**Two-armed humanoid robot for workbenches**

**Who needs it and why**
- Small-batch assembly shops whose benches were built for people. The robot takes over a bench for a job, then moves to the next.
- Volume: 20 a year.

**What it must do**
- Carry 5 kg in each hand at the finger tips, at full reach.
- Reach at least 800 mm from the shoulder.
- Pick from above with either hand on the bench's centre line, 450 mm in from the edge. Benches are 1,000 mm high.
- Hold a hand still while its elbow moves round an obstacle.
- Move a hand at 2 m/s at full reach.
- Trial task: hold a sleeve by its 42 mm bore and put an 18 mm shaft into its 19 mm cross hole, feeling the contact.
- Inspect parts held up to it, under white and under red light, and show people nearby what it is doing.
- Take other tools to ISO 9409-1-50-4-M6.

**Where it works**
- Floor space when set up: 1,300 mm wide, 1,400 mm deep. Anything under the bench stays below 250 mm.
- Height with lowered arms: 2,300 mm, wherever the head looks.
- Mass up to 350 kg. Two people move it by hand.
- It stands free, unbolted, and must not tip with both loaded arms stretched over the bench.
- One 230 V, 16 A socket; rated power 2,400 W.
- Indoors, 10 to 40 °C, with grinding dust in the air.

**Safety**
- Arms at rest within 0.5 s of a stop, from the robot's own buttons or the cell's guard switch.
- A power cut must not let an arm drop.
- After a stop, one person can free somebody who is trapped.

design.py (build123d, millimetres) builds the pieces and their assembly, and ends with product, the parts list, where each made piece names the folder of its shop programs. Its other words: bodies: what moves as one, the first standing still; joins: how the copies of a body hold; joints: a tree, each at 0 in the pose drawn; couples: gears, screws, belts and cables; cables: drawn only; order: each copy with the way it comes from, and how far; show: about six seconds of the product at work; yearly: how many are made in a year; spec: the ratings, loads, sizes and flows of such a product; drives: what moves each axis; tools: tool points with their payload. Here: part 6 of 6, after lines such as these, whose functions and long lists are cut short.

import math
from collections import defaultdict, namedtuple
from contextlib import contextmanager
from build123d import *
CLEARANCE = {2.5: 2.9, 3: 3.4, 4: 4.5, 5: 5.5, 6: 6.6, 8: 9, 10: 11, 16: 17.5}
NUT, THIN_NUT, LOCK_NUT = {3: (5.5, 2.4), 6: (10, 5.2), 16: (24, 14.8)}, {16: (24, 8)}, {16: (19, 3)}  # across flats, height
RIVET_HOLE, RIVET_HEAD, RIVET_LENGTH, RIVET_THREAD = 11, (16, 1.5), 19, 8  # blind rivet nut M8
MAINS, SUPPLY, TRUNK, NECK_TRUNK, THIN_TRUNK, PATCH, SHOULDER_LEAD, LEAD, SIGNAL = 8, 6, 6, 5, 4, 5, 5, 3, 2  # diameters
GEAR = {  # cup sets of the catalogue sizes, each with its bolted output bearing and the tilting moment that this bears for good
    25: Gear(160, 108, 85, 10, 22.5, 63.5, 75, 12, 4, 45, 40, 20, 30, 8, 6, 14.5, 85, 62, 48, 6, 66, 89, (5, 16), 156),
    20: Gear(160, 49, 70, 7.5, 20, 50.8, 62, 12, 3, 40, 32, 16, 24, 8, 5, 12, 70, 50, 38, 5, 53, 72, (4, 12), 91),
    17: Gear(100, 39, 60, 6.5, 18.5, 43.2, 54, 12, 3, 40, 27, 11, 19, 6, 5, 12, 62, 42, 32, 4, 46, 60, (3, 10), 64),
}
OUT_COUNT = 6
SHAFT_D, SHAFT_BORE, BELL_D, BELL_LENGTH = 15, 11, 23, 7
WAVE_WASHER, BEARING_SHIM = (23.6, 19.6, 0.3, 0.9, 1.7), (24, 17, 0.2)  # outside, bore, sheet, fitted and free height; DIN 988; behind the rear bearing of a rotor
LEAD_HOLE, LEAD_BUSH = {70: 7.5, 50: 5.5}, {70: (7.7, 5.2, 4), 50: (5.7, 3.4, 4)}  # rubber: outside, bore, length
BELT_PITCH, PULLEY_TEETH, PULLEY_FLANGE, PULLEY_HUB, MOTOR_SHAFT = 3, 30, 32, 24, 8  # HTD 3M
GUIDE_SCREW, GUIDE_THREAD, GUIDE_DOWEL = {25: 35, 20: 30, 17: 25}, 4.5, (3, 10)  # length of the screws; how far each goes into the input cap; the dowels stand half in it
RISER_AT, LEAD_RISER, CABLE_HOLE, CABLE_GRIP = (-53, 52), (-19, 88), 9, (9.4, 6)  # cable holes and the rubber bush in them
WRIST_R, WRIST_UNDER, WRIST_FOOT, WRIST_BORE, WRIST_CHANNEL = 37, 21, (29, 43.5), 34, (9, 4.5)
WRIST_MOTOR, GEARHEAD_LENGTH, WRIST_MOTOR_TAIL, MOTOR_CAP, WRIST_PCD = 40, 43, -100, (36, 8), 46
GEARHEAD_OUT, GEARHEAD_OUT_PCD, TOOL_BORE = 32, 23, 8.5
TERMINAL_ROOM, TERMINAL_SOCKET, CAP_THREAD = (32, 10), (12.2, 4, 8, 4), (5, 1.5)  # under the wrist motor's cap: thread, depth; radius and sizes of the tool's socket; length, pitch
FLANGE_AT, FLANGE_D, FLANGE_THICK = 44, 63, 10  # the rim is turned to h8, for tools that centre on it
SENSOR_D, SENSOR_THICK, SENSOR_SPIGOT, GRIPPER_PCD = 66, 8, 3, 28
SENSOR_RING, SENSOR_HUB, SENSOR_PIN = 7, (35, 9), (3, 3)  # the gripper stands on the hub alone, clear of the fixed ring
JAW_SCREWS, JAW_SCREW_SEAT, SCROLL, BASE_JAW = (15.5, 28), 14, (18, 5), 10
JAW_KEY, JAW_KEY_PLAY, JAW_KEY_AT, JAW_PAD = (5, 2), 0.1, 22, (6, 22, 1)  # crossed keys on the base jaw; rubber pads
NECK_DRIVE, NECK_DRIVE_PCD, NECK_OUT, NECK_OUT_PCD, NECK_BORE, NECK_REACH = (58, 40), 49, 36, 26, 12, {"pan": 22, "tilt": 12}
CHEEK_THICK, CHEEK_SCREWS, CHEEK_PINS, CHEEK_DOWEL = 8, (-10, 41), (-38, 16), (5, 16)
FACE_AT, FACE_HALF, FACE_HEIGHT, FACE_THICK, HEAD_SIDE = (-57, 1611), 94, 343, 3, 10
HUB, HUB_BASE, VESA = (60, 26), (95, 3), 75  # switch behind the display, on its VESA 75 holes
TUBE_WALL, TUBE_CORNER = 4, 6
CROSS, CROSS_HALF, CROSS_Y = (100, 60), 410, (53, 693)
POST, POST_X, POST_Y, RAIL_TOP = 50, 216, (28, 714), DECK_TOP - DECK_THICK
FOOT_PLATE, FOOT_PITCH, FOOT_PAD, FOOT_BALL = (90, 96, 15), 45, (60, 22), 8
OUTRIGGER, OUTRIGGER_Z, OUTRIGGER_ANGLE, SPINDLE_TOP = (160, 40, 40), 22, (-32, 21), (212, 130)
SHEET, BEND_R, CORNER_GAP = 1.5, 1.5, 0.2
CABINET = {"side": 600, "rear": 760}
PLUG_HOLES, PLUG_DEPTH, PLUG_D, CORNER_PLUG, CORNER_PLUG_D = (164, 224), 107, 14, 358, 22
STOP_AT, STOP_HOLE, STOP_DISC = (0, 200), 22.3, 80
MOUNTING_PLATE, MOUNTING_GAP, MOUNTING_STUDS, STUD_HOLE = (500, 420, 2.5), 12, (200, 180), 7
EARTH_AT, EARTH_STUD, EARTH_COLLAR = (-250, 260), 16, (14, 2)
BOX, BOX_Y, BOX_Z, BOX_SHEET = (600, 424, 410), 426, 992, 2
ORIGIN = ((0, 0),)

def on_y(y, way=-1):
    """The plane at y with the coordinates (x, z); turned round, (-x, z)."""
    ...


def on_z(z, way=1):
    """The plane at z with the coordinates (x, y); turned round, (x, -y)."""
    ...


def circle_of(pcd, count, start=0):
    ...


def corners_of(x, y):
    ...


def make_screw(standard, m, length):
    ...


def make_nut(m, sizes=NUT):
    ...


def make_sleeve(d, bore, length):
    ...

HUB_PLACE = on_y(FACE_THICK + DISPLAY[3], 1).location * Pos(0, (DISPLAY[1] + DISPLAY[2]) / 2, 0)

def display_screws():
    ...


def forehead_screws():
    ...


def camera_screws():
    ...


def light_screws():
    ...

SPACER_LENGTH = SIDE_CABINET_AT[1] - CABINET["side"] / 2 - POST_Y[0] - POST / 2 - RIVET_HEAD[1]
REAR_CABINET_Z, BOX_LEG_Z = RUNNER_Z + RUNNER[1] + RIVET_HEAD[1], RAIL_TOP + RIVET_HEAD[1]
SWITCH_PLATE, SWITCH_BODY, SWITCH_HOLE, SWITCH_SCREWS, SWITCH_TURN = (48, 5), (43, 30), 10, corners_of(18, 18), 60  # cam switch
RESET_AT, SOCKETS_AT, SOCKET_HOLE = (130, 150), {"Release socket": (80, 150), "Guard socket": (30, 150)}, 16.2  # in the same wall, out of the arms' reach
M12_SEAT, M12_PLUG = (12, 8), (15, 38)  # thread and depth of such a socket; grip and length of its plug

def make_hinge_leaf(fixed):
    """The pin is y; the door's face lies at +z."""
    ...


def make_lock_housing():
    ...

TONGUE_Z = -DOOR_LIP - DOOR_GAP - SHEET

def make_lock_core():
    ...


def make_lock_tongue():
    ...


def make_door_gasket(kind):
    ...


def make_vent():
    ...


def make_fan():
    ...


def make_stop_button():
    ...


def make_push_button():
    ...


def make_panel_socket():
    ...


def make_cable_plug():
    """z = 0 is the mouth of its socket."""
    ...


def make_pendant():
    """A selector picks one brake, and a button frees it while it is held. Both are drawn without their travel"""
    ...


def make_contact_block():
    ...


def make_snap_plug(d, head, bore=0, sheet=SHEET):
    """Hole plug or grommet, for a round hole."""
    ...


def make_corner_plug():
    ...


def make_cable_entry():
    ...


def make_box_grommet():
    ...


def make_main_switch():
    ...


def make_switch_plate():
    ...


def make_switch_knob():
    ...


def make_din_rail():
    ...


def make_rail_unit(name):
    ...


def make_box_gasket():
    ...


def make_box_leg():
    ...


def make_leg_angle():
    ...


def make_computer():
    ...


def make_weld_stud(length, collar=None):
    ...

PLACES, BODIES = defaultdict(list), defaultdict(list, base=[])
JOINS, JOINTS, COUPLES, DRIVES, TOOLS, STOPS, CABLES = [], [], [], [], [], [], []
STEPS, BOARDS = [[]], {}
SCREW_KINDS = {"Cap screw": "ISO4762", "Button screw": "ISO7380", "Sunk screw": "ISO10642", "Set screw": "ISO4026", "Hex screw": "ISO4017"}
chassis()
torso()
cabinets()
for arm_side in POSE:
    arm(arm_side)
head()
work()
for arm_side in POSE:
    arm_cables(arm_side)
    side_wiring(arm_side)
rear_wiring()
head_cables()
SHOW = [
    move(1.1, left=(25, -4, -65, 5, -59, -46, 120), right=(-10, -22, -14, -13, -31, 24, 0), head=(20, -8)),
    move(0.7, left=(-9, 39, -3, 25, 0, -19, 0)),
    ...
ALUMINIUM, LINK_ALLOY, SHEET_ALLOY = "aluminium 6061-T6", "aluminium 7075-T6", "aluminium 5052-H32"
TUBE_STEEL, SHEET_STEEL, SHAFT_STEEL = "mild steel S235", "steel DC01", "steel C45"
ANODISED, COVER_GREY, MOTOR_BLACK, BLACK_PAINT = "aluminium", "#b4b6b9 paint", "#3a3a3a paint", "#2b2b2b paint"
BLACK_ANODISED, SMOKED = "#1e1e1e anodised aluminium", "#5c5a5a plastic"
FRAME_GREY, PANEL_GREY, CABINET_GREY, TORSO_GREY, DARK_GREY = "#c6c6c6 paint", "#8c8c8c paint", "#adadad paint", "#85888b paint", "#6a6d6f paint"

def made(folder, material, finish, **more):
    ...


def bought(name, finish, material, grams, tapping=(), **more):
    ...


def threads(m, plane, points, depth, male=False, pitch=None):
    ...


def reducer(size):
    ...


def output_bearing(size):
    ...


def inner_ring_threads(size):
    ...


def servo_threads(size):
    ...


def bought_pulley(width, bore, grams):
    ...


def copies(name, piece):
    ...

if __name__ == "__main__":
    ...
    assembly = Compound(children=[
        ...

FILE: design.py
        *copies("Plate stud", make_weld_stud(2 * MOUNTING_GAP, (14, MOUNTING_GAP))),  # Plate stud
        *copies("Cable grip 6", make_sleeve(CABLE_GRIP[0], TRUNK, CABLE_GRIP[1])),  # Cable grip 6
        *copies("Cable grip 4", make_sleeve(CABLE_GRIP[0], THIN_TRUNK, CABLE_GRIP[1])),  # Cable grip 4
        *copies("Side gasket", make_door_gasket("side")),  # Side gasket
        *copies("Rear gasket", make_door_gasket("rear")),  # Rear gasket
        *copies("Box gasket", make_box_gasket()),  # Box gasket
        *copies("Box grommet", make_box_grommet()),  # Box grommet
        *copies("Crush sleeve", make_sleeve(14, CLEARANCE[8], CROSS[1] - 2 * TUBE_WALL)),  # Crush sleeve
        *copies("Lead bush 70", make_sleeve(*LEAD_BUSH[70])),  # Lead bush 70
        *copies("Lead bush 50", make_sleeve(*LEAD_BUSH[50])),  # Lead bush 50
        *copies("Cabinet spacer", make_sleeve(22, CLEARANCE[8], SPACER_LENGTH)),  # Cabinet spacer
        *copies("Box spacer", make_sleeve(20, CLEARANCE[6], BOX_Z - REAR_CABINET_Z - CABINET["rear"])),  # Box spacer
        *copies("Box leg", make_box_leg()),  # Box leg
        *copies("Leg angle", make_leg_angle()),  # Leg angle
        *copies("Hinge pin leaf", make_hinge_leaf(True)),  # Hinge pin leaf
        *copies("Hinge eye leaf", make_hinge_leaf(False)),  # Hinge eye leaf
        *copies("Lock housing", make_lock_housing()),  # Lock housing
        *copies("Lock core", make_lock_core()),  # Lock core
        *copies("Lock tongue", make_lock_tongue()),  # Lock tongue
        *copies("Vent", make_vent()),  # Vent
        *copies("Fan vent", make_vent()),  # Fan vent
        *copies("Fan", make_fan()),  # Fan
        *copies("Stop button", make_stop_button()),  # Stop button
        *copies("Stop disc", make_sleeve(STOP_DISC, STOP_HOLE, 1)),  # Stop disc
        *copies("Stop contacts", make_contact_block()),  # Stop contacts
        *copies("Reset button", make_push_button()),  # Reset button
        *copies("Release pendant", make_pendant()),  # Release pendant
        *copies("Pendant plug", make_cable_plug()),  # Pendant plug
        *copies("Release socket", make_panel_socket()),  # Release socket
        *copies("Button contacts", make_contact_block()),  # Button contacts
        *copies("Guard socket", make_panel_socket()),  # Guard socket
        *copies("Socket nut", make_nut(16, LOCK_NUT)),  # Socket nut
        *copies("Hole plug", make_snap_plug(PLUG_D, PLUG_D + 2)),  # Hole plug
        *copies("Corner plug", make_corner_plug()),  # Corner plug
        *copies("Cable entry", make_cable_entry()),  # Cable entry
        *copies("Main switch", make_main_switch()),  # Main switch
        *copies("Main switch plate", make_switch_plate()),  # Main switch plate
        *copies("Main switch knob", make_switch_knob()),  # Main switch knob
        *copies("DIN rail", make_din_rail()),  # DIN rail
        *copies("Drive supply", make_rail_unit("Drive supply")),  # Drive supply
        *copies("Contactor", make_rail_unit("Contactor")),  # Contactor
        *copies("Brake chopper", make_rail_unit("Brake chopper")),  # Brake chopper
        *copies("Safety relay", make_rail_unit("Safety relay")),  # Safety relay
        *copies("Terminal block", make_rail_unit("Terminal block")),  # Terminal block
        *copies("Circuit breaker", make_rail_unit("Circuit breaker")),  # Circuit breaker
        *copies("Trunk breaker", make_rail_unit("Trunk breaker")),  # Trunk breaker
        *copies("Mains filter", make_rail_unit("Mains filter")),  # Mains filter
        *copies("Logic supply", make_rail_unit("Logic supply")),  # Logic supply
        *copies("Motion controller", make_rail_unit("Motion controller")),  # Motion controller
        *copies("Network switch", make_rail_unit("Network switch")),  # Network switch
        *copies("Vision computer", make_computer()),  # Vision computer
        *copies("Button screw M2.5x6", make_screw("ISO7380", 2.5, 6)),  # Button screw M2.5x6
        *copies("Button screw M3x6", make_screw("ISO7380", 3, 6)),  # Button screw M3x6
        *copies("Button screw M3x8", make_screw("ISO7380", 3, 8)),  # Button screw M3x8
        *copies("Button screw M4x8", make_screw("ISO7380", 4, 8)),  # Button screw M4x8
        *copies("Button screw M4x10", make_screw("ISO7380", 4, 10)),  # Button screw M4x10
        *copies("Button screw M4x20", make_screw("ISO7380", 4, 20)),  # Button screw M4x20
        *copies("Button screw M5x8", make_screw("ISO7380", 5, 8)),  # Button screw M5x8
        *copies("Button screw M5x12", make_screw("ISO7380", 5, 12)),  # Button screw M5x12
        *copies("Button screw M5x16", make_screw("ISO7380", 5, 16)),  # Button screw M5x16
        *copies("Cap screw M3x10", make_screw("ISO4762", 3, 10)),  # Cap screw M3x10
        *copies("Cap screw M3x12", make_screw("ISO4762", 3, 12)),  # Cap screw M3x12
        *copies("Cap screw M3x16", make_screw("ISO4762", 3, 16)),  # Cap screw M3x16
        *copies("Cap screw M3x20", make_screw("ISO4762", 3, 20)),  # Cap screw M3x20
        *copies("Cap screw M3x25", make_screw("ISO4762", 3, 25)),  # Cap screw M3x25
        *copies("Cap screw M3x30", make_screw("ISO4762", 3, 30)),  # Cap screw M3x30
        *copies("Cap screw M3x35", make_screw("ISO4762", 3, 35)),  # Cap screw M3x35
        *copies("Cap screw M3x40", make_screw("ISO4762", 3, 40)),  # Cap screw M3x40
        *copies("Cap screw M4x16", make_screw("ISO4762", 4, 16)),  # Cap screw M4x16
        *copies("Cap screw M4x20", make_screw("ISO4762", 4, 20)),  # Cap screw M4x20
        *copies("Cap screw M4x30", make_screw("ISO4762", 4, 30)),  # Cap screw M4x30
        *copies("Cap screw M4x45", make_screw("ISO4762", 4, 45)),  # Cap screw M4x45
        *copies("Cap screw M5x12", make_screw("ISO4762", 5, 12)),  # Cap screw M5x12
        *copies("Cap screw M5x20", make_screw("ISO4762", 5, 20)),  # Cap screw M5x20
        *copies("Cap screw M5x22", make_screw("ISO4762", 5, 22)),  # Cap screw M5x22
        *copies("Cap screw M5x25", make_screw("ISO4762", 5, 25)),  # Cap screw M5x25
        *copies("Cap screw M5x35", make_screw("ISO4762", 5, 35)),  # Cap screw M5x35
        *copies("Cap screw M6x12", make_screw("ISO4762", 6, 12)),  # Cap screw M6x12
        *copies("Cap screw M6x20", make_screw("ISO4762", 6, 20)),  # Cap screw M6x20
        *copies("Cap screw M6x22", make_screw("ISO4762", 6, 22)),  # Cap screw M6x22
        *copies("Cap screw M6x35", make_screw("ISO4762", 6, 35)),  # Cap screw M6x35
        *copies("Cap screw M6x40", make_screw("ISO4762", 6, 40)),  # Cap screw M6x40
        *copies("Cap screw M8x25", make_screw("ISO4762", 8, 25)),  # Cap screw M8x25
        *copies("Cap screw M8x40", make_screw("ISO4762", 8, 40)),  # Cap screw M8x40
        *copies("Cap screw M8x45", make_screw("ISO4762", 8, 45)),  # Cap screw M8x45
        *copies("Cap screw M8x75", make_screw("ISO4762", 8, 75)),  # Cap screw M8x75
        *copies("Cap screw M8x100", make_screw("ISO4762", 8, 100)),  # Cap screw M8x100
        *copies("Cap screw M10x25", make_screw("ISO4762", 10, 25)),  # Cap screw M10x25
        *copies("Cap screw M10x35", make_screw("ISO4762", 10, 35)),  # Cap screw M10x35
        *copies("Hex screw M5x12", make_screw("ISO4017", 5, 12)),  # Hex screw M5x12
        *copies("Set screw M3x5", make_screw("ISO4026", 3, 5)),  # Set screw M3x5
        *copies("Set screw M3x8", make_screw("ISO4026", 3, 8)),  # Set screw M3x8
        *copies("Sunk screw M3x8", make_screw("ISO10642", 3, 8)),  # Sunk screw M3x8
        *copies("Sunk screw M3x10", make_screw("ISO10642", 3, 10)),  # Sunk screw M3x10
        *copies("Sunk screw M3x14", make_screw("ISO10642", 3, 14)),  # Sunk screw M3x14
        *copies("Sunk screw M3x16", make_screw("ISO10642", 3, 16)),  # Sunk screw M3x16
        *copies("Sunk screw M4x12", make_screw("ISO10642", 4, 12)),  # Sunk screw M4x12
        *copies("Sunk screw M4x16", make_screw("ISO10642", 4, 16)),  # Sunk screw M4x16
        *copies("Sunk screw M4x20", make_screw("ISO10642", 4, 20)),  # Sunk screw M4x20
        *copies("Sunk screw M6x16", make_screw("ISO10642", 6, 16)),  # Sunk screw M6x16
    ])

product = {
    "name": "Two-armed workstation robot",
    "yearly": 20,
    "pieces": {
        "Runner": made("runner", TUBE_STEEL, FRAME_GREY),
        "Cross beam": made("cross_beam", TUBE_STEEL, FRAME_GREY),
        "Frame post": made("frame_post", TUBE_STEEL, FRAME_GREY),
        "Top rail": made("top_rail", TUBE_STEEL, FRAME_GREY),
        "Cross rail": made("cross_rail", TUBE_STEEL, FRAME_GREY),
        "Foot plate": made("foot_plate", TUBE_STEEL, FRAME_GREY),
        "Spine": made("spine", TUBE_STEEL, FRAME_GREY),
        "Spine flange": made("spine_flange", TUBE_STEEL, FRAME_GREY),
        "Outrigger": made("outrigger", ALUMINIUM, ANODISED),
        "Front panel": made("front_panel", SHEET_STEEL, PANEL_GREY),
        "Side cabinet": made("side_cabinet", SHEET_STEEL, CABINET_GREY),
        "Side door": made("side_door", SHEET_STEEL, CABINET_GREY),
        "Side gutter": made("side_gutter", SHEET_STEEL, CABINET_GREY),
        "Rear cabinet": made("rear_cabinet", SHEET_STEEL, CABINET_GREY),
        "Rear door": made("rear_door", SHEET_STEEL, CABINET_GREY),
        "Rear gutter": made("rear_gutter", SHEET_STEEL, CABINET_GREY),
        "Mounting plate": made("mounting_plate", "galvanised steel DX51D", "zinc steel"),
        "Box shell": made("box_shell", SHEET_STEEL, BLACK_PAINT),
        "Box base": made("box_base", SHEET_STEEL, BLACK_PAINT),
        "Box cover": made("box_cover", SHEET_STEEL, BLACK_PAINT),
        "Box hood": made("box_hood", SHEET_STEEL, BLACK_PAINT),
        "Box frame": made("box_frame", TUBE_STEEL, BLACK_PAINT),
        "Deck": made("deck", ALUMINIUM, ANODISED),
        "Waist": made("waist", SHEET_ALLOY, TORSO_GREY),
        "Waist strip": made("waist_strip", SHEET_ALLOY, DARK_GREY),
        "Chest side right": made("chest_side_right", ALUMINIUM, ANODISED),
        "Shoulder right": made("shoulder_right", LINK_ALLOY, ANODISED),
        "Shoulder motor plate right": made("shoulder_motor_plate_right", ALUMINIUM, ANODISED),
        "Chest side left": made("chest_side_left", ALUMINIUM, ANODISED),
        "Shoulder left": made("shoulder_left", LINK_ALLOY, ANODISED),
        "Shoulder motor plate left": made("shoulder_motor_plate_left", ALUMINIUM, ANODISED),
        "Chest floor": made("chest_floor", ALUMINIUM, ANODISED),
        "Chest roof": made("chest_roof", ALUMINIUM, ANODISED),
        "Hatch": made("hatch", ALUMINIUM, ANODISED),
        "Conduit clamp": made("conduit_clamp", ALUMINIUM, ANODISED),
        "Neck post": made("neck_post", ALUMINIUM, ANODISED),
        "Turntable": made("turntable", ALUMINIUM, ANODISED),
        "Cheek": made("cheek", ALUMINIUM, ANODISED),
        "Bearing cheek": made("bearing_cheek", ALUMINIUM, ANODISED),
        "Head arm": made("head_arm", ALUMINIUM, ANODISED),
        "Head bridge": made("head_bridge", ALUMINIUM, ANODISED),
        "Head side": made("head_side", ALUMINIUM, ANODISED),
        "Home flag": made("home_flag", ALUMINIUM, ANODISED),
        "Pointer": made("pointer", ALUMINIUM, ANODISED),
        "Chest cover": made("chest_cover", "PA12", DARK_GREY),
        "Chest back": made("chest_back", SHEET_ALLOY, ANODISED),
        "Crown": made("crown", SHEET_ALLOY, ANODISED),
        "Nape": made("nape", SHEET_ALLOY, ANODISED),
        "Chin panel": made("chin_panel", SHEET_ALLOY, ANODISED),
        "Port cover": made("port_cover", SHEET_ALLOY, ANODISED),
        "Pod left": made("pod_left", SHEET_ALLOY, ANODISED),
        "Pod right": made("pod_right", SHEET_ALLOY, ANODISED),
        "Face plate": made("face_plate", SHEET_ALLOY, DARK_GREY),
        "Visor": made("visor", "acrylic", "clear"),
        "Visor bush": made("visor_bush", "stainless steel 303", "stainless steel"),
        "Visor washer": bought("flat silicone washer 5 x 10 x 2, 50 Shore A", "#d8d8d8 rubber", "silicone", 0.14),
        "Patch screw M3x8": bought("button head screw M3 x 8, ISO 7380, class 10.9, with nylon locking patch to DIN 267-28", "blackened steel", "steel, class 10.9", 0.6, threads(3, Plane.XY, ORIGIN, 8, True)),
        "Head pane": made("head_pane", "acrylic", SMOKED),
        "Pane bead": bought("neutral-cure silicone glazing adhesive, black, bead 1.5 x 3", "black rubber", "silicone", 3.7),
        "Nape pane": made("nape_pane", "acrylic", SMOKED),
        "Shoulder cage": made("shoulder_cage", LINK_ALLOY, ANODISED),
        "Shoulder cage floor": made("shoulder_cage_floor", SHEET_ALLOY, ANODISED),
        "Elbow cage": made("elbow_cage", LINK_ALLOY, ANODISED),
        "Elbow cage floor": made("elbow_cage_floor", SHEET_ALLOY, ANODISED),
        "Upper arm": made("upper_arm", LINK_ALLOY, ANODISED),

        "Upper arm motor plate": made("upper_arm_motor_plate", ALUMINIUM, ANODISED),
        "Forearm": made("forearm", LINK_ALLOY, ANODISED),
        "Forearm motor plate": made("forearm_motor_plate", ALUMINIUM, ANODISED),
        "Wrist": made("wrist", LINK_ALLOY, ANODISED),
        "Wrist tube": made("wrist_tube", "stainless steel 304", "stainless steel"),
        "Tool flange": made("tool_flange", LINK_ALLOY, ANODISED),
        "Jaw": made("jaw", LINK_ALLOY, BLACK_ANODISED),
        "Jaw pad": bought("NBR strip 6 x 1, 70 Shore A, 22 long", "black rubber", "rubber NBR", 0.2),
        "Peg": bought("work: ground steel shaft 18 x 96", "chrome", "steel", 190, prop=True),
        "Workpiece": bought("work: chromed steel sleeve 48 x 78 with a square flange", "chrome", "steel", 345, prop=True),
        "Drive board": made("drive_board", "FR4", "black plastic"),
        "Board hood": made("board_hood", "PA12", "black plastic"),
        "Heat block": made("heat_block", ALUMINIUM, "aluminium"),
        "Board carrier": made("board_carrier", ALUMINIUM, "aluminium"),
        "Gap pad": bought("thermal gap pad 26 x 18 x 1, 5 W/mK, insulating, self-adhesive on one side", "#7d8790 rubber", "silicone", 1.4),
        "Belt cover 25": made("belt_cover_25", ALUMINIUM, COVER_GREY),
        "Cable guide 25": made("cable_guide_25", "PA12", "black plastic"),
        "Gear spacer 25": made("gear_spacer_25", ALUMINIUM, "aluminium"),
        "Input cap 25": made("input_cap_25", LINK_ALLOY, "#b5ab98 anodised aluminium"),
        "Motor housing 25": made("motor_housing_25", LINK_ALLOY, BLACK_ANODISED),
        "Input shaft bend 25": made("input_shaft_bend_25", SHAFT_STEEL, "bright steel"),
        "Cable tube bend 25": made("cable_tube_bend_25", "stainless steel 304", "stainless steel"),
        "Input shaft roll 25": made("input_shaft_roll_25", SHAFT_STEEL, "bright steel"),
        "Cable tube roll 25": made("cable_tube_roll_25", "stainless steel 304", "stainless steel"),
        "Circular spline 25": bought(reducer(25), "grey steel", "cast iron", 210),
        "Flexspline 25": bought(reducer(25), "bright steel", "alloy steel", 58),
        "Wave generator 25": bought(reducer(25), "bright steel", "bearing steel", 118),
        "Output bearing outer ring 25": bought(output_bearing(25), "blackened steel", "bearing steel", 230),
        "Output bearing inner ring 25": bought(output_bearing(25), "bright steel", "bearing steel", 320, inner_ring_threads(25)),
        "Belt cover 20": made("belt_cover_20", ALUMINIUM, COVER_GREY),
        "Cable guide 20": made("cable_guide_20", "PA12", "black plastic"),
        "Gear spacer 20": made("gear_spacer_20", ALUMINIUM, "aluminium"),
        "Input cap 20": made("input_cap_20", LINK_ALLOY, "#b5ab98 anodised aluminium"),
        "Motor housing 20": made("motor_housing_20", LINK_ALLOY, BLACK_ANODISED),
        "Input shaft bend 20": made("input_shaft_bend_20", SHAFT_STEEL, "bright steel"),
        "Cable tube bend 20": made("cable_tube_bend_20", "stainless steel 304", "stainless steel"),
        "Input shaft roll 20": made("input_shaft_roll_20", SHAFT_STEEL, "bright steel"),
        "Cable tube roll 20": made("cable_tube_roll_20", "stainless steel 304", "stainless steel"),
        "Circular spline 20": bought(reducer(20), "grey steel", "cast iron", 130),
        "Flexspline 20": bought(reducer(20), "bright steel", "alloy steel", 39),
        "Wave generator 20": bought(reducer(20), "bright steel", "bearing steel", 70),
        "Output bearing outer ring 20": bought(output_bearing(20), "blackened steel", "bearing steel", 120),
        "Output bearing inner ring 20": bought(output_bearing(20), "bright steel", "bearing steel", 165, inner_ring_threads(20)),
        "Belt cover 17": made("belt_cover_17", ALUMINIUM, COVER_GREY),
        "Cable guide 17": made("cable_guide_17", "PA12", "black plastic"),
        "Gear spacer 17": made("gear_spacer_17", ALUMINIUM, "aluminium"),
        "Input cap 17": made("input_cap_17", LINK_ALLOY, "#b5ab98 anodised aluminium"),
        "Motor housing 17": made("motor_housing_17", LINK_ALLOY, BLACK_ANODISED),
        "Input shaft bend 17": made("input_shaft_bend_17", SHAFT_STEEL, "bright steel"),
        "Cable tube bend 17": made("cable_tube_bend_17", "stainless steel 304", "stainless steel"),
        "Input shaft roll 17": made("input_shaft_roll_17", SHAFT_STEEL, "bright steel"),
        "Cable tube roll 17": made("cable_tube_roll_17", "stainless steel 304", "stainless steel"),
        "Circular spline 17": bought(reducer(17), "grey steel", "cast iron", 75),
        "Flexspline 17": bought(reducer(17), "bright steel", "alloy steel", 30),
        "Wave generator 17": bought(reducer(17), "bright steel", "bearing steel", 40),
        "Output bearing outer ring 17": bought(output_bearing(17), "blackened steel", "bearing steel", 100),
        "Output bearing inner ring 17": bought(output_bearing(17), "bright steel", "bearing steel", 115, inner_ring_threads(17)),
        "End shield 70": made("end_shield_70", ALUMINIUM, BLACK_ANODISED),
        "Rotor hub 70": made("rotor_hub_70", ALUMINIUM, "aluminium"),
        "Stator 70": bought("frameless torque motor 70 x 18, bore 40, 1.25 N m, 48 V 10 A, up to 4000 rpm", "copper", "laminated steel and copper", 290),
        "Rotor 70": bought("frameless torque motor 70 x 18, bore 40, 1.25 N m, 48 V 10 A, up to 4000 rpm", "nickel", "steel ring with neodymium magnets", 130),
        "Brake body 70": bought("spring-applied brake 1.5 N m, 24 V 7 W, bore 14 H7, piloted at both faces", "blackened steel", "mild steel", 420),
        "Brake disc 70": bought("spring-applied brake 1.5 N m, 24 V 7 W, bore 14 H7, piloted at both faces", "black linings", "steel hub, disc with linings", 40),
        "Encoder reader 70": bought("two-track magnetic encoder reader, 85 across, absolute 18 bit, 12 V, SSI", BLACK_ANODISED, "aluminium", 95),
        "End shield 50": made("end_shield_50", ALUMINIUM, BLACK_ANODISED),
        "Rotor hub 50": made("rotor_hub_50", ALUMINIUM, "aluminium"),
        "Stator 50": bought("frameless torque motor 50 x 14, bore 26, 0.42 N m, 48 V 4.4 A, up to 4000 rpm", "copper", "laminated steel and copper", 112),
        "Rotor 50": bought("frameless torque motor 50 x 14, bore 26, 0.42 N m, 48 V 4.4 A, up to 4000 rpm", "nickel", "steel ring with neodymium magnets", 49),
        "Brake body 50": bought("spring-applied brake 0.8 N m, 24 V 7 W, bore 14 H7, piloted at both faces", "blackened steel", "mild steel", 190),
        "Brake disc 50": bought("spring-applied brake 0.8 N m, 24 V 7 W, bore 14 H7, piloted at both faces", "black linings", "steel hub, disc with linings", 25),
        "Encoder reader 50": bought("two-track magnetic encoder reader, 60 across, absolute 18 bit, 12 V, SSI", BLACK_ANODISED, "aluminium", 42),
        "Encoder rotor ring": bought("magnetic encoder ring 30, bore 13", "black steel", "steel with a magnetised rim", 17),
        "Encoder output ring": bought("magnetic encoder ring 22, bore 9", "black steel", "steel with a magnetised rim", 6),
        "Wave washer": bought("wave spring washer for bearing 6802, {} x {} x {}, 35 N at {} high, free {}".format(*WAVE_WASHER), "bright steel", "spring steel", 0.3, flexible=True),
        "Bearing shim": bought("shim ring 17 x 24 x 0.2, steel, DIN 988", "bright steel", "steel", 0.35),
        "Input bearing outer ring": bought("ball bearing 6802-2RS, 15 x 24 x 5, with lip seals", "bright steel", "bearing steel", 4.8),
        "Input bearing inner ring": bought("ball bearing 6802-2RS, 15 x 24 x 5, with lip seals", "bright steel", "bearing steel", 2.4),
        "Tube bearing outer ring": bought("ball bearing 6800-2RS, 10 x 19 x 5, with lip seals", "bright steel", "bearing steel", 3.8),
        "Tube bearing inner ring": bought("ball bearing 6800-2RS, 10 x 19 x 5, with lip seals", "bright steel", "bearing steel", 1.7),
        "Shaft seal": bought("radial shaft seal G 17 x 23 x 3", "black rubber", "rubber NBR", 1.3),
        **{"Dowel {}x{}".format(*dowel): {"bought": "ISO2338 {}x{}".format(*dowel)} for dowel in (CHEEK_DOWEL, GUIDE_DOWEL)},
        **{"Diamond pin {}x{}".format(*GEAR[size].dowel): bought("diamond locating pin {} x {}, hardened and ground, to press in".format(*GEAR[size].dowel), "bright steel", "steel", grams)
           for size, grams in ((25, 2.1), (20, 1), (17, 0.5))},
        "Pivot bearing outer ring": {"bought": "BEARING 688"},
        "Pivot bearing inner ring": {"bought": "BEARING 688"},
        "Servo motor 60": bought("servo motor 60 square, 48 V 400 W 10 A, 1.27 N m, up to 4000 rpm, with 24 V brake, 12 V multiturn SSI encoder and a flat on its shaft", MOTOR_BLACK, "aluminium, steel and copper", 1890, servo_threads(25)),
        "Servo shaft 60": bought("servo motor 60 square, 48 V 400 W 10 A, 1.27 N m, up to 4000 rpm, with 24 V brake, 12 V multiturn SSI encoder and a flat on its shaft", "bright steel", "steel", 21),
        "Servo motor 42": bought("servo motor 42 square, 48 V 200 W 5 A, 0.5 N m, up to 4000 rpm, with 24 V brake, 12 V multiturn SSI encoder and a flat on its shaft", MOTOR_BLACK, "aluminium, steel and copper", 1050, servo_threads(20)),
        "Servo shaft 42": bought("servo motor 42 square, 48 V 200 W 5 A, 0.5 N m, up to 4000 rpm, with 24 V brake, 12 V multiturn SSI encoder and a flat on its shaft", "bright steel", "steel", 20),
        "Servo motor 40": bought("servo motor 40 square, 48 V 100 W 3 A, 0.32 N m, up to 4000 rpm, with 24 V brake, 12 V multiturn SSI encoder and a flat on its shaft", MOTOR_BLACK, "aluminium, steel and copper", 650, servo_threads(17)),
        "Servo shaft 40": bought("servo motor 40 square, 48 V 100 W 3 A, 0.32 N m, up to 4000 rpm, with 24 V brake, 12 V multiturn SSI encoder and a flat on its shaft", "bright steel", "steel", 21),
        "Service plug": bought("motor socket cap M16", "#7c7c7c plastic", "plastic", 15, threads(16, Plane.XY, ORIGIN, 7, True, 1.5)),
        "Socket blank": bought("blanking plug M16", "black plastic", "plastic", 3, threads(16, Plane.XY, ORIGIN, 7, True, 1.5)),
        "Pulley 15 bore 15": bought_pulley(15, SHAFT_D, 27),
        "Pulley 15 bore 8": bought_pulley(15, MOTOR_SHAFT, 34),
        "Pulley 9 bore 15": bought_pulley(9, SHAFT_D, 20),
        "Pulley 9 bore 8": bought_pulley(9, MOTOR_SHAFT, 25),
        "Pulley 6 bore 15": bought_pulley(6, SHAFT_D, 15),
        "Pulley 6 bore 8": bought_pulley(6, MOTOR_SHAFT, 20),
        "Belt 15 x 330": bought("timing belt round-tooth 3 mm, 15 wide, endless, 330 long, 110 teeth", "black rubber", "rubber", 11, flexible=True),
        "Belt 9 x 330": bought("timing belt round-tooth 3 mm, 9 wide, endless, 330 long, 110 teeth", "black rubber", "rubber", 6.5, flexible=True),
        "Belt 6 x 444": bought("timing belt round-tooth 3 mm, 6 wide, endless, 444 long, 148 teeth", "black rubber", "rubber", 6, flexible=True),
        "Standoff M3x10": bought("hexagon standoff M3 x 10, male and female", "nickel", "brass", 2.0, threads(3, Plane.XY, ORIGIN, 5, True) + threads(3, on_z(10), ORIGIN, 8)),
        "Standoff M3x15": bought("hexagon standoff M3 x 15, male and female", "nickel", "brass", 2.9, threads(3, Plane.XY, ORIGIN, 5, True) + threads(3, on_z(15), ORIGIN, 8)),
        "Standoff M3x25": bought("hexagon standoff M3 x 25, male and female", "nickel", "brass", 4.6, threads(3, Plane.XY, ORIGIN, 5, True) + threads(3, on_z(25), ORIGIN, 8)),
        "Standoff M3x29": bought("hexagon standoff M3 x 29, male and female", "nickel", "brass", 5.2, threads(3, Plane.XY, ORIGIN, 5, True) + threads(3, on_z(29), ORIGIN, 8)),
        "Clinch standoff": {"bought": "STANDOFF M3x5"},
        "Gearhead": bought("strain wave gearhead 11, hollow, flange output on crossed rollers, 100 to 1, 5 N m", MOTOR_BLACK, "steel and aluminium", 190, threads(3, on_z(WRIST_FOOT[0]), circle_of(WRIST_PCD, 4, 45), 8) + threads(3, on_z(WRIST_FOOT[0] - GEARHEAD_LENGTH, -1), circle_of(WRIST_PCD, 4, 135)[::2], 10)),
        "Gearhead output": bought("strain wave gearhead 11, hollow, flange output on crossed rollers, 100 to 1, 5 N m", "bright steel", "bearing steel", 90, threads(3, on_z(FLANGE_AT + 1), circle_of(GEARHEAD_OUT_PCD, OUT_COUNT), 8)),
        "Gearhead input": bought("strain wave gearhead 11, hollow, flange output on crossed rollers, 100 to 1, 5 N m", "bright steel", "steel", 7),
        "Wrist motor": bought("hollow-shaft servo motor 40 square, 48 V 50 W, 0.1 N m, with brake, encoder, CAN FD drive and terminal room", MOTOR_BLACK, "aluminium, steel and copper", 370, threads(TERMINAL_ROOM[0], on_z(WRIST_MOTOR_TAIL, -1), ORIGIN, CAP_THREAD[0], pitch=CAP_THREAD[1])),
        "Wrist motor shaft": bought("hollow-shaft servo motor 40 square, 48 V 50 W, 0.1 N m, with brake, encoder, CAN FD drive and terminal room", "bright steel", "steel", 17),
        "Motor cap": bought("blanking plug M32 x 1.5, hollow", MOTOR_BLACK, "aluminium", 12, threads(TERMINAL_ROOM[0], Plane.XY, ORIGIN, CAP_THREAD[0], True, CAP_THREAD[1])),
        "Tool plug": bought("keyed push-in panel plug 9, 4 poles, 30 V 3 A, for a hole of 8.5", "black plastic", "PBT", 1.5),
        "Force sensor": bought("six-axis force and torque sensor 66 x 9, 400 N, 20 N m, 24 V, CAN FD with 120 ohm terminator, a socket on each face, ISO 9409-1-50-4-M6", "aluminium", "aluminium", 90, threads(4, on_z(SENSOR_HUB[1]), circle_of(GRIPPER_PCD, 3, 60), SENSOR_HUB[1])),
        "Gripper": bought("three-jaw centric servo gripper with motor, brake, scroll and rack drive, 24 V 2 A, CAN FD, plug in its base, 6 mm stroke, 170 N a jaw", "#a8641e anodised aluminium", "aluminium and steel", 620),
        "Gripper scroll": bought("three-jaw centric servo gripper with motor, brake, scroll and rack drive, 24 V 2 A, CAN FD, plug in its base, 6 mm stroke, 170 N a jaw", "bright steel", "steel", 10),
        "Base jaw": bought("three-jaw centric servo gripper with motor, brake, scroll and rack drive, 24 V 2 A, CAN FD, plug in its base, 6 mm stroke, 170 N a jaw", "blackened steel", "steel", 18, threads(3, on_z(0.5 + JAW_KEY[1]), [(x, 0) for x in JAW_SCREWS], 8 + JAW_KEY[1])),
        "Pan drive": bought("hollow servo actuator 58 with strain wave gear 100 to 1, 11 N m, 48 V 60 W, brake and CAN FD drive, long flange", MOTOR_BLACK, "aluminium and steel", 480, threads(4, Plane.XY, circle_of(NECK_DRIVE_PCD, 4, 45), 10)),
        "Pan output": bought("hollow servo actuator 58 with strain wave gear 100 to 1, 11 N m, 48 V 60 W, brake and CAN FD drive, long flange", "bright steel", "steel", 150, threads(4, on_z(NECK_REACH["pan"]), circle_of(NECK_OUT_PCD, 4, 45), 10)),
        "Tilt drive": bought("hollow servo actuator 58 with strain wave gear 100 to 1, 11 N m, 48 V 60 W, brake and CAN FD drive with 120 ohm terminator, short flange", MOTOR_BLACK, "aluminium and steel", 480, threads(4, on_z(-NECK_DRIVE[1], -1), circle_of(NECK_DRIVE_PCD, 4, 45), 10)),
        "Tilt output": bought("hollow servo actuator 58 with strain wave gear 100 to 1, 11 N m, 48 V 60 W, brake and CAN FD drive with 120 ohm terminator, short flange", "bright steel", "steel", 150, threads(4, on_z(NECK_REACH["tilt"]), circle_of(NECK_OUT_PCD, 4, 45), 10)),
        "Neck buffer": bought("rubber buffer 24 x 11 with stud M5", "black rubber", "steel stud in rubber", 9, threads(5, on_z(10), ORIGIN, 10, True)),
        "Insert M6": {"bought": "INSERT M6x12"},
        "Pivot pin": {"bought": "ISO2338 8x20"},
        "Display": bought("open-frame network display 9.6 inch, picture 129 x 207, frame 166 x 259, 24 V 8 W, Ethernet", "#8a8a88 plastic", "glass and steel", 600, threads(4, on_y(FACE_THICK), display_screws(), 9) + threads(4, Plane(HUB_PLACE), corners_of(VESA / 2, VESA / 2), 7)),
        "Head hub": bought("Ethernet switch with seven ports, a 24 V 3 A input and switched 24 V outputs, 3 W", "#55595c plastic", "aluminium and plastic", 180),
        "Forehead camera": bought("3D time-of-flight camera, 24 V 10 W, Ethernet", "#a9a9a9 plastic", "aluminium and glass", 450, threads(3, on_y(FACE_THICK), forehead_screws(), 9)),
        "Inspection camera": bought("industrial camera with C-mount lens 29 x 30, 24 V 3 W, Ethernet", "aluminium", "aluminium and glass", 170, threads(3, Plane.XY, camera_screws(), 8)),
        "Ring light white": bought("LED ring light, white, 24 V 5 W", BLACK_ANODISED, "aluminium", 150, threads(3, on_z(0, -1), light_screws(), 8)),
        "Diffuser white": bought("LED ring light, white, 24 V 5 W", "#c9c9c9 plastic", "acrylic", 10),
        "Ring light red": bought("LED ring light, red, 24 V 5 W", "#3a3838 anodised aluminium", "aluminium", 260, threads(3, on_z(0, -1), light_screws(), 8)),
        "Diffuser red": bought("LED ring light, red, 24 V 5 W", "#6e1f1f plastic", "acrylic", 17),
        "Conduit": bought("flexible conduit 48 with snap-in end fitting, PA12", "#262626 plastic", "PA12", 150),
        "Runner plug": bought("ribbed tube end plug for tube 100 x 40", "#1c1c22 plastic", "LDPE", 16),
        "Cross beam plug": bought("ribbed tube end plug for tube 100 x 60", "#1c1c22 plastic", "LDPE", 22),
        "Rail plug": bought("ribbed tube end plug for tube 50 x 50", "#1c1c22 plastic", "LDPE", 11),
        "Long foot pad": bought("levelling foot M16 x 190, class 8.8, with hexagon socket, base 60, 800 kg", "#3c3c3c plastic", "PA6 GF30", 65),
        "Long levelling foot": bought("levelling foot M16 x 190, class 8.8, with hexagon socket, base 60, 800 kg", "zinc steel", "steel, class 8.8", 320, threads(16, on_z(SPINDLE_TOP[0]), ORIGIN, SPINDLE_TOP[0] - FOOT_PAD[1], True)),
        "Foot pad": bought("levelling foot M16 x 108 with hexagon socket, base 60, 800 kg", "#3c3c3c plastic", "PA6 GF30", 65),
        "Levelling foot": bought("levelling foot M16 x 108 with hexagon socket, base 60, 800 kg", "zinc steel", "steel", 190, threads(16, on_z(SPINDLE_TOP[1]), ORIGIN, SPINDLE_TOP[1] - FOOT_PAD[1], True)),
        "Castor plate": bought("swivel castor, 125 x 36 PU, plate 100 x 85, 200 kg", "zinc steel", "steel", 400),
        "Castor fork": bought("swivel castor, 125 x 36 PU, plate 100 x 85, 200 kg", "zinc steel", "steel", 480),
        "Wheel": bought("swivel castor, 125 x 36 PU, plate 100 x 85, 200 kg", "#2a3590 plastic", "polyurethane on nylon", 380),
        "Rivet nut M8": bought("blind rivet nut M8, flat head, sheet 3-5.5, steel", "zinc steel", "zinc steel", 7.3, threads(8, on_z(RIVET_THREAD - RIVET_LENGTH), ORIGIN, RIVET_THREAD)),
        "Thin nut M16": {"bought": "ISO4035 M16"},
        "Nut M3": {"bought": "ISO4032 M3"},
        "Nut M16": {"bought": "ISO4032 M16"},
        "Nut M6": {"bought": "ISO4032 M6"},
        "Clinch nut M5": {"bought": "CLINCH M5"},
        "Clinch nut M6": {"bought": "CLINCH M6"},
        "Earth stud": bought("earth weld stud M6 x 16 with collar", "copper", "mild steel S235", 5, threads(6, on_z(EARTH_STUD), ORIGIN, EARTH_STUD - EARTH_COLLAR[1], True)),
        "Mains inlet": bought("mains inlet, locking, 3 poles with earth, 230 V 16 A, D-size flange", "#2a3590 plastic", "PA6", 14),
        "Weld stud": bought("weld stud M6 x 60", "copper", "mild steel S235", 12, threads(6, on_z(POST + 10), ORIGIN, POST + 8, True)),
        "Plate stud": bought("weld-on spacer stud M6 x 12, shoulder 14 x 12", "copper", "mild steel S235", 17, threads(6, on_z(2 * MOUNTING_GAP), ORIGIN, MOUNTING_GAP, True)),
        "Cable grip 6": bought("split strain relief grommet for a 9 hole, cable 6", "black rubber", "rubber", 0.3),
        "Cable grip 4": bought("split strain relief grommet for a 9 hole, cable 4", "black rubber", "rubber", 0.4),
        "Side gasket": bought("self-adhesive EPDM foam strip 8 x 6, 2.2 m, butted into a frame", "black foam", "EPDM foam", 14),
        "Rear gasket": bought("self-adhesive EPDM foam strip 8 x 6, 2.9 m, butted into a frame", "black foam", "EPDM foam", 18),
        "Box gasket": bought("self-adhesive EPDM foam gasket 3 thick, cut as a frame 592 x 402, 18 wide, with eight holes", "black foam", "EPDM foam", 14),
        "Box grommet": bought("snap-in sealing grommet 32 for two cables, with strain relief, for 2 mm sheet, IP54", "black rubber", "rubber", 6),
        "Crush sleeve": bought("steel spacer 14 x 9 x 52", "zinc steel", "steel", 37),
        "Lead bush 70": bought("rubber cable grommet for a 7.5 hole", "black rubber", "rubber", 0.2),
        "Lead bush 50": bought("rubber cable grommet for a 5.5 hole", "black rubber", "rubber", 0.1),
        "Cabinet spacer": bought("aluminium spacer 22 x 9 x 16.5", "aluminium", "aluminium", 15),
        "Box spacer": bought("aluminium spacer 20 x 6.6 x 25.5", "aluminium", "aluminium", 20),
        "Box leg": bought("slotted aluminium profile 40 x 40, cut to 79.5", "aluminium", "aluminium", 190),
        "Leg angle": bought("profile angle bracket 40 x 40", "aluminium", "aluminium", 42),
        "Hinge pin leaf": bought("weld-on lift-off cabinet hinge, concealed", CABINET_GREY, "mild steel S235", 35),
        "Hinge eye leaf": bought("weld-on lift-off cabinet hinge, concealed", CABINET_GREY, "mild steel S235", 25),
        "Lock housing": bought("quarter-turn cabinet lock, snap-in, with detent", "#c4c4c4 plastic", "PA6", 10),
        "Lock core": bought("quarter-turn cabinet lock, snap-in, with detent", "zinc steel", "zinc", 22, threads(5, on_z(TONGUE_Z - 2.8, -1), ORIGIN, 9.8)),
        "Lock tongue": bought("cabinet lock tongue 26", "zinc steel", "steel", 10),
        "Vent": bought("outlet filter 148, snap-in", "#cfcfcf plastic", "ABS", 160),
        "Fan vent": bought("filter fan 148, snap-in, 24 V 6 W", "#cfcfcf plastic", "ABS", 160),
        "Fan": bought("filter fan 148, snap-in, 24 V 6 W", "black plastic", "PBT", 330),
        "Stop button": bought("emergency stop button 22 mm, 40 mm head, twist release", "#c8262c plastic", "PA6", 40, threads(22, on_z(0), ORIGIN, 14, True, 1)),
        "Stop disc": bought("emergency stop backing disc 80", "#e3df1c plastic", "PVC", 6),
        "Stop contacts": bought("contact block with ring nut, 2 NC, 24 V 4 A", "black plastic", "PA6", 35, threads(22, Plane.XY, ORIGIN, 14, pitch=1)),
        "Reset button": bought("push button 22 mm, flush, momentary, blue", "#2a4fa0 plastic", "PA6", 20, threads(22, on_z(0), ORIGIN, 14, True, 1)),
        "Release pendant": bought("hand-held pendant with a 16-position selector and a two-channel hold-to-run button, 24 V 2 A, magnet back, lead coiled to 3 m", "#e3c81c plastic", "ABS", 260),
        "Pendant plug": bought("cable plug M12, 8 poles, 30 V 2 A", "black plastic", "TPU and brass", 16, threads(M12_SEAT[0], Plane.XY, ORIGIN, M12_SEAT[1] - 1, True, 1)),
        "Button contacts": bought("contact block with ring nut, 2 NO, 24 V 4 A", "black plastic", "PA6", 35, threads(22, Plane.XY, ORIGIN, 14, pitch=1)),
        **{name: bought("panel socket M12, 8 poles, 30 V 2 A, with thread M16", "nickel", "brass", 18, threads(16, on_z(0), ORIGIN, 14, True, 1.5) + threads(M12_SEAT[0], on_z(4 + M12_SEAT[1]), ORIGIN, M12_SEAT[1], pitch=1)) for name in SOCKETS_AT},
        "Socket nut": bought("lock nut M16 x 1.5, 19 across flats", "nickel", "brass", 3, threads(16, on_z(LOCK_NUT[16][1]), ORIGIN, LOCK_NUT[16][1], pitch=1.5)),
        "Hole plug": bought("hole plug 14", "black plastic", "LDPE", 1),
        "Corner plug": bought("dished hole plug 14, head 22", "#6a6d6f plastic", "LDPE", 1),
        "Cable entry": bought("snap-in sealing grommet 32 for six cables, with strain relief, IP54", "black rubber", "rubber", 6),
        "Main switch": bought("rotary cam switch 20 A, 2 positions 0-1, 2-pole, plate 48 x 48, main switch for 230 V with padlock handle", "black plastic", "PA6", 60, threads(4, on_z(-SHEET), SWITCH_SCREWS, 12)),
        "Main switch plate": bought("rotary cam switch 20 A, 2 positions 0-1, 2-pole, plate 48 x 48, main switch for 230 V with padlock handle", "#e3df1c plastic", "ABS", 9),
        "Main switch knob": bought("rotary cam switch 20 A, 2 positions 0-1, 2-pole, plate 48 x 48, main switch for 230 V with padlock handle", "#c8262c plastic", "PA6", 8),
        "DIN rail": bought("top-hat rail 35 x 7.5, 460 long, EN 60715", "zinc steel", "steel", 160),
        "Drive supply": bought("DIN rail power supply 230 V to 48 V 20 A, 960 W, at least 90% efficient", "aluminium", "steel and plastic", 1900),
        "Contactor": bought("DIN rail safety contactor, 2 poles and a mirror contact, 24 V coil, 48 V 25 A", "#55595c plastic", "steel and plastic", 320),
        "Brake chopper": bought("DIN rail brake chopper 48 V with 100 W resistor", "aluminium", "steel and plastic", 700),
        "Safety relay": bought("DIN rail safety relay, two channels, 24 V, for stop button and guard, monitored reset, instant and 0.5 s delayed contacts", "#e3c81c plastic", "steel and plastic", 200),
        "Terminal block": bought("DIN rail terminal block, 20 ways with earth, fuses and diodes, 400 V 32 A", "#8d9094 plastic", "steel and plastic", 260),
        "Circuit breaker": bought("DIN rail circuit breaker and fuse, 2 poles, 230 V 16 A", "white plastic", "steel and plastic", 230),
        "Trunk breaker": bought("electronic DC circuit breaker, 48 V 20 A, limits the current to 25 A and trips after 10 ms of that, starts into 4 mF", "white plastic", "steel and plastic", 115),
        "Mains filter": bought("DIN rail mains filter 230 V 16 A", "aluminium", "steel and plastic", 600),
        "Logic supply": bought("DIN rail power supply 230 V to 24 V 20 A, 480 W, at least 90% efficient", "aluminium", "steel and plastic", 1000),
        "Motion controller": bought("DIN rail motion computer, 24 V 40 W, three CAN FD ports with 120 ohm terminators, eight 24 V inputs and Ethernet", "#55595c plastic", "steel and plastic", 1300),
        "Network switch": bought("DIN rail Ethernet switch, 24 V 6 W", "#55595c plastic", "steel and plastic", 450),
        "Vision computer": bought("industrial vision computer, 24 V 120 W, with a 24 V fan output", "#55595c paint", "steel and aluminium", 7000),
        **{name: {"bought": f"{SCREW_KINDS[name.rpartition(' ')[0]]} {name.split()[-1]}"} for name in PLACES if name.rpartition(" ")[0] in SCREW_KINDS},
    },
    "bodies": BODIES,
    "joins": JOINS,
    "joints": JOINTS,
    "couples": COUPLES,
    "drives": DRIVES,
    "tools": TOOLS,
    # 230 V 16 A, three cores: mains inlet, main switch, circuit breaker, mains filter, terminal block; from there to the logic supply and both drive supplies.
    #   Each cabinet, each door and the frame has an earth stud with a lead of its own.
    # 48 V 20 A, one rail an arm: drive supply, two contactors in series, electronic breaker, terminal block, the arm's trunk. The brake chopper hangs on
    #   the trunk's terminals, so no contact can part it from the drives. The left rail also feeds the neck, through a 3 A fuse.
    #   Both shoulder axes at their lasting torque and top speed take 19 A; the controller keeps each rail under 20 A, and both together under 34 A.
    #   Each drive board has 160 uF across this rail; the breaker charges the 1 mF of an arm in 2 ms when the contactors close.
    # 24 V 20 A: logic supply, fused at the terminal blocks: motion controller, network switch, vision computer, fans, safety relays, the head (3 A),
    #   and through a 5 A fuse and the second poles of the contactors each trunk.
    # Trunk: 48 V and its return on three cores of 0.75 mm2 and three contacts each, 24 V on one, and a CAN FD pair from the motion controller.
    #   Beyond axis 5 it has one core of 0.5 mm2 a pole, behind the 7 A fuse on that board. It runs from drive board to drive board through the hollow shafts,
    #   as loose cores in a braided sleeve that can twist. The cores are crimped and tested on the bench, threaded, and then clicked into their plugs.
    #   At the belt axes it is clamped on both sides, and a cable guide that stands still leads it past shaft and pulley.
    #   Each bundle of cores is drawn as one round cable, without its plugs
    # Bus: three lines of CAN FD, 1 and 5 Mbit/s, each from a port of its own: left arm, right arm, neck. Each has 120 ohm in that port and 120 ohm at its far end,
    #   in the force sensor or the tilt drive. The nine nodes of an arm take 0.8 ms a cycle.
    # Axes 1 to 6: one drive board each. Its three half bridges (10 A, 13 A peak) feed the windings through two contacts a phase, with 1.5 mm2 a phase at the
    #   shoulder and 0.5 mm2 elsewhere. Its logic lives from either rail. Its signal socket gives the SSI encoders 12 V, clock and data as RS-422 pairs,
    #   and switches the 24 V brake, whose coil discharges into a 36 V clamp, so that the springs apply it at once.
    #   Axis 1: board in the chest, on a heat block; 3 and 5: under a hood in the cage; 2 (on a heat block), 4 and 6: under the belt cover.
    # Axis 7: the trunk ends at the motor's own drive. From a socket under the motor's cap a lead takes 24 V and the bus through the wrist tube to the tool plug;
    #   the force sensor goes onto that plug, and the gripper's plug into the sensor.
    # Neck: pan and tilt have their own drives, chained on a trunk up the spine; their bus joins it at the left terminal block.
    # Head: 24 V on 2 x 0.75 mm2 from the rear terminal block (37 W), and Ethernet from the network switch, both to the head hub; from its ports to display,
    #   three cameras and ring lights.
    # Stop, category 1: each stop button, and the guard or enabling switch on the guard socket, opens both channels of the two linked safety relays.
    #   Their instant contacts open two inputs of the motion controller, by a lead from each relay; within one cycle it has all drives brake to rest, in 0.35 s at most.
    #   A drive that hears nothing for 5 ms does so by itself. After 0.5 s the relays drop the contactors, which take 48 V from the drives and 24 V from the brakes.
    #   Only the reset button closes them again, and only if the mirror contacts show all contactors open.
    # Release: the pendant is carried to the arm. Its selector picks one axis on four inputs of the controller; while its button is held, 24 V alone passes the
    #   contactors, the drives short their windings and free that brake, and the other hand pushes the arm away.
    #   The cores of guard, reset and release run in the 24 V cables between the cabinets.
    # Fans: 24 V from the terminal block of their cabinet; the one in the box's cover, from the vision computer.
    "cables": CABLES,
    "order": STEPS[0],
    "show": SHOW,
    "spec": {"grams": 300000, "volts": 230, "watts": 2400, "mates": [["Tool flange-1", "PCD 50"], ["Tool flange-2", "PCD 50"]]},
}
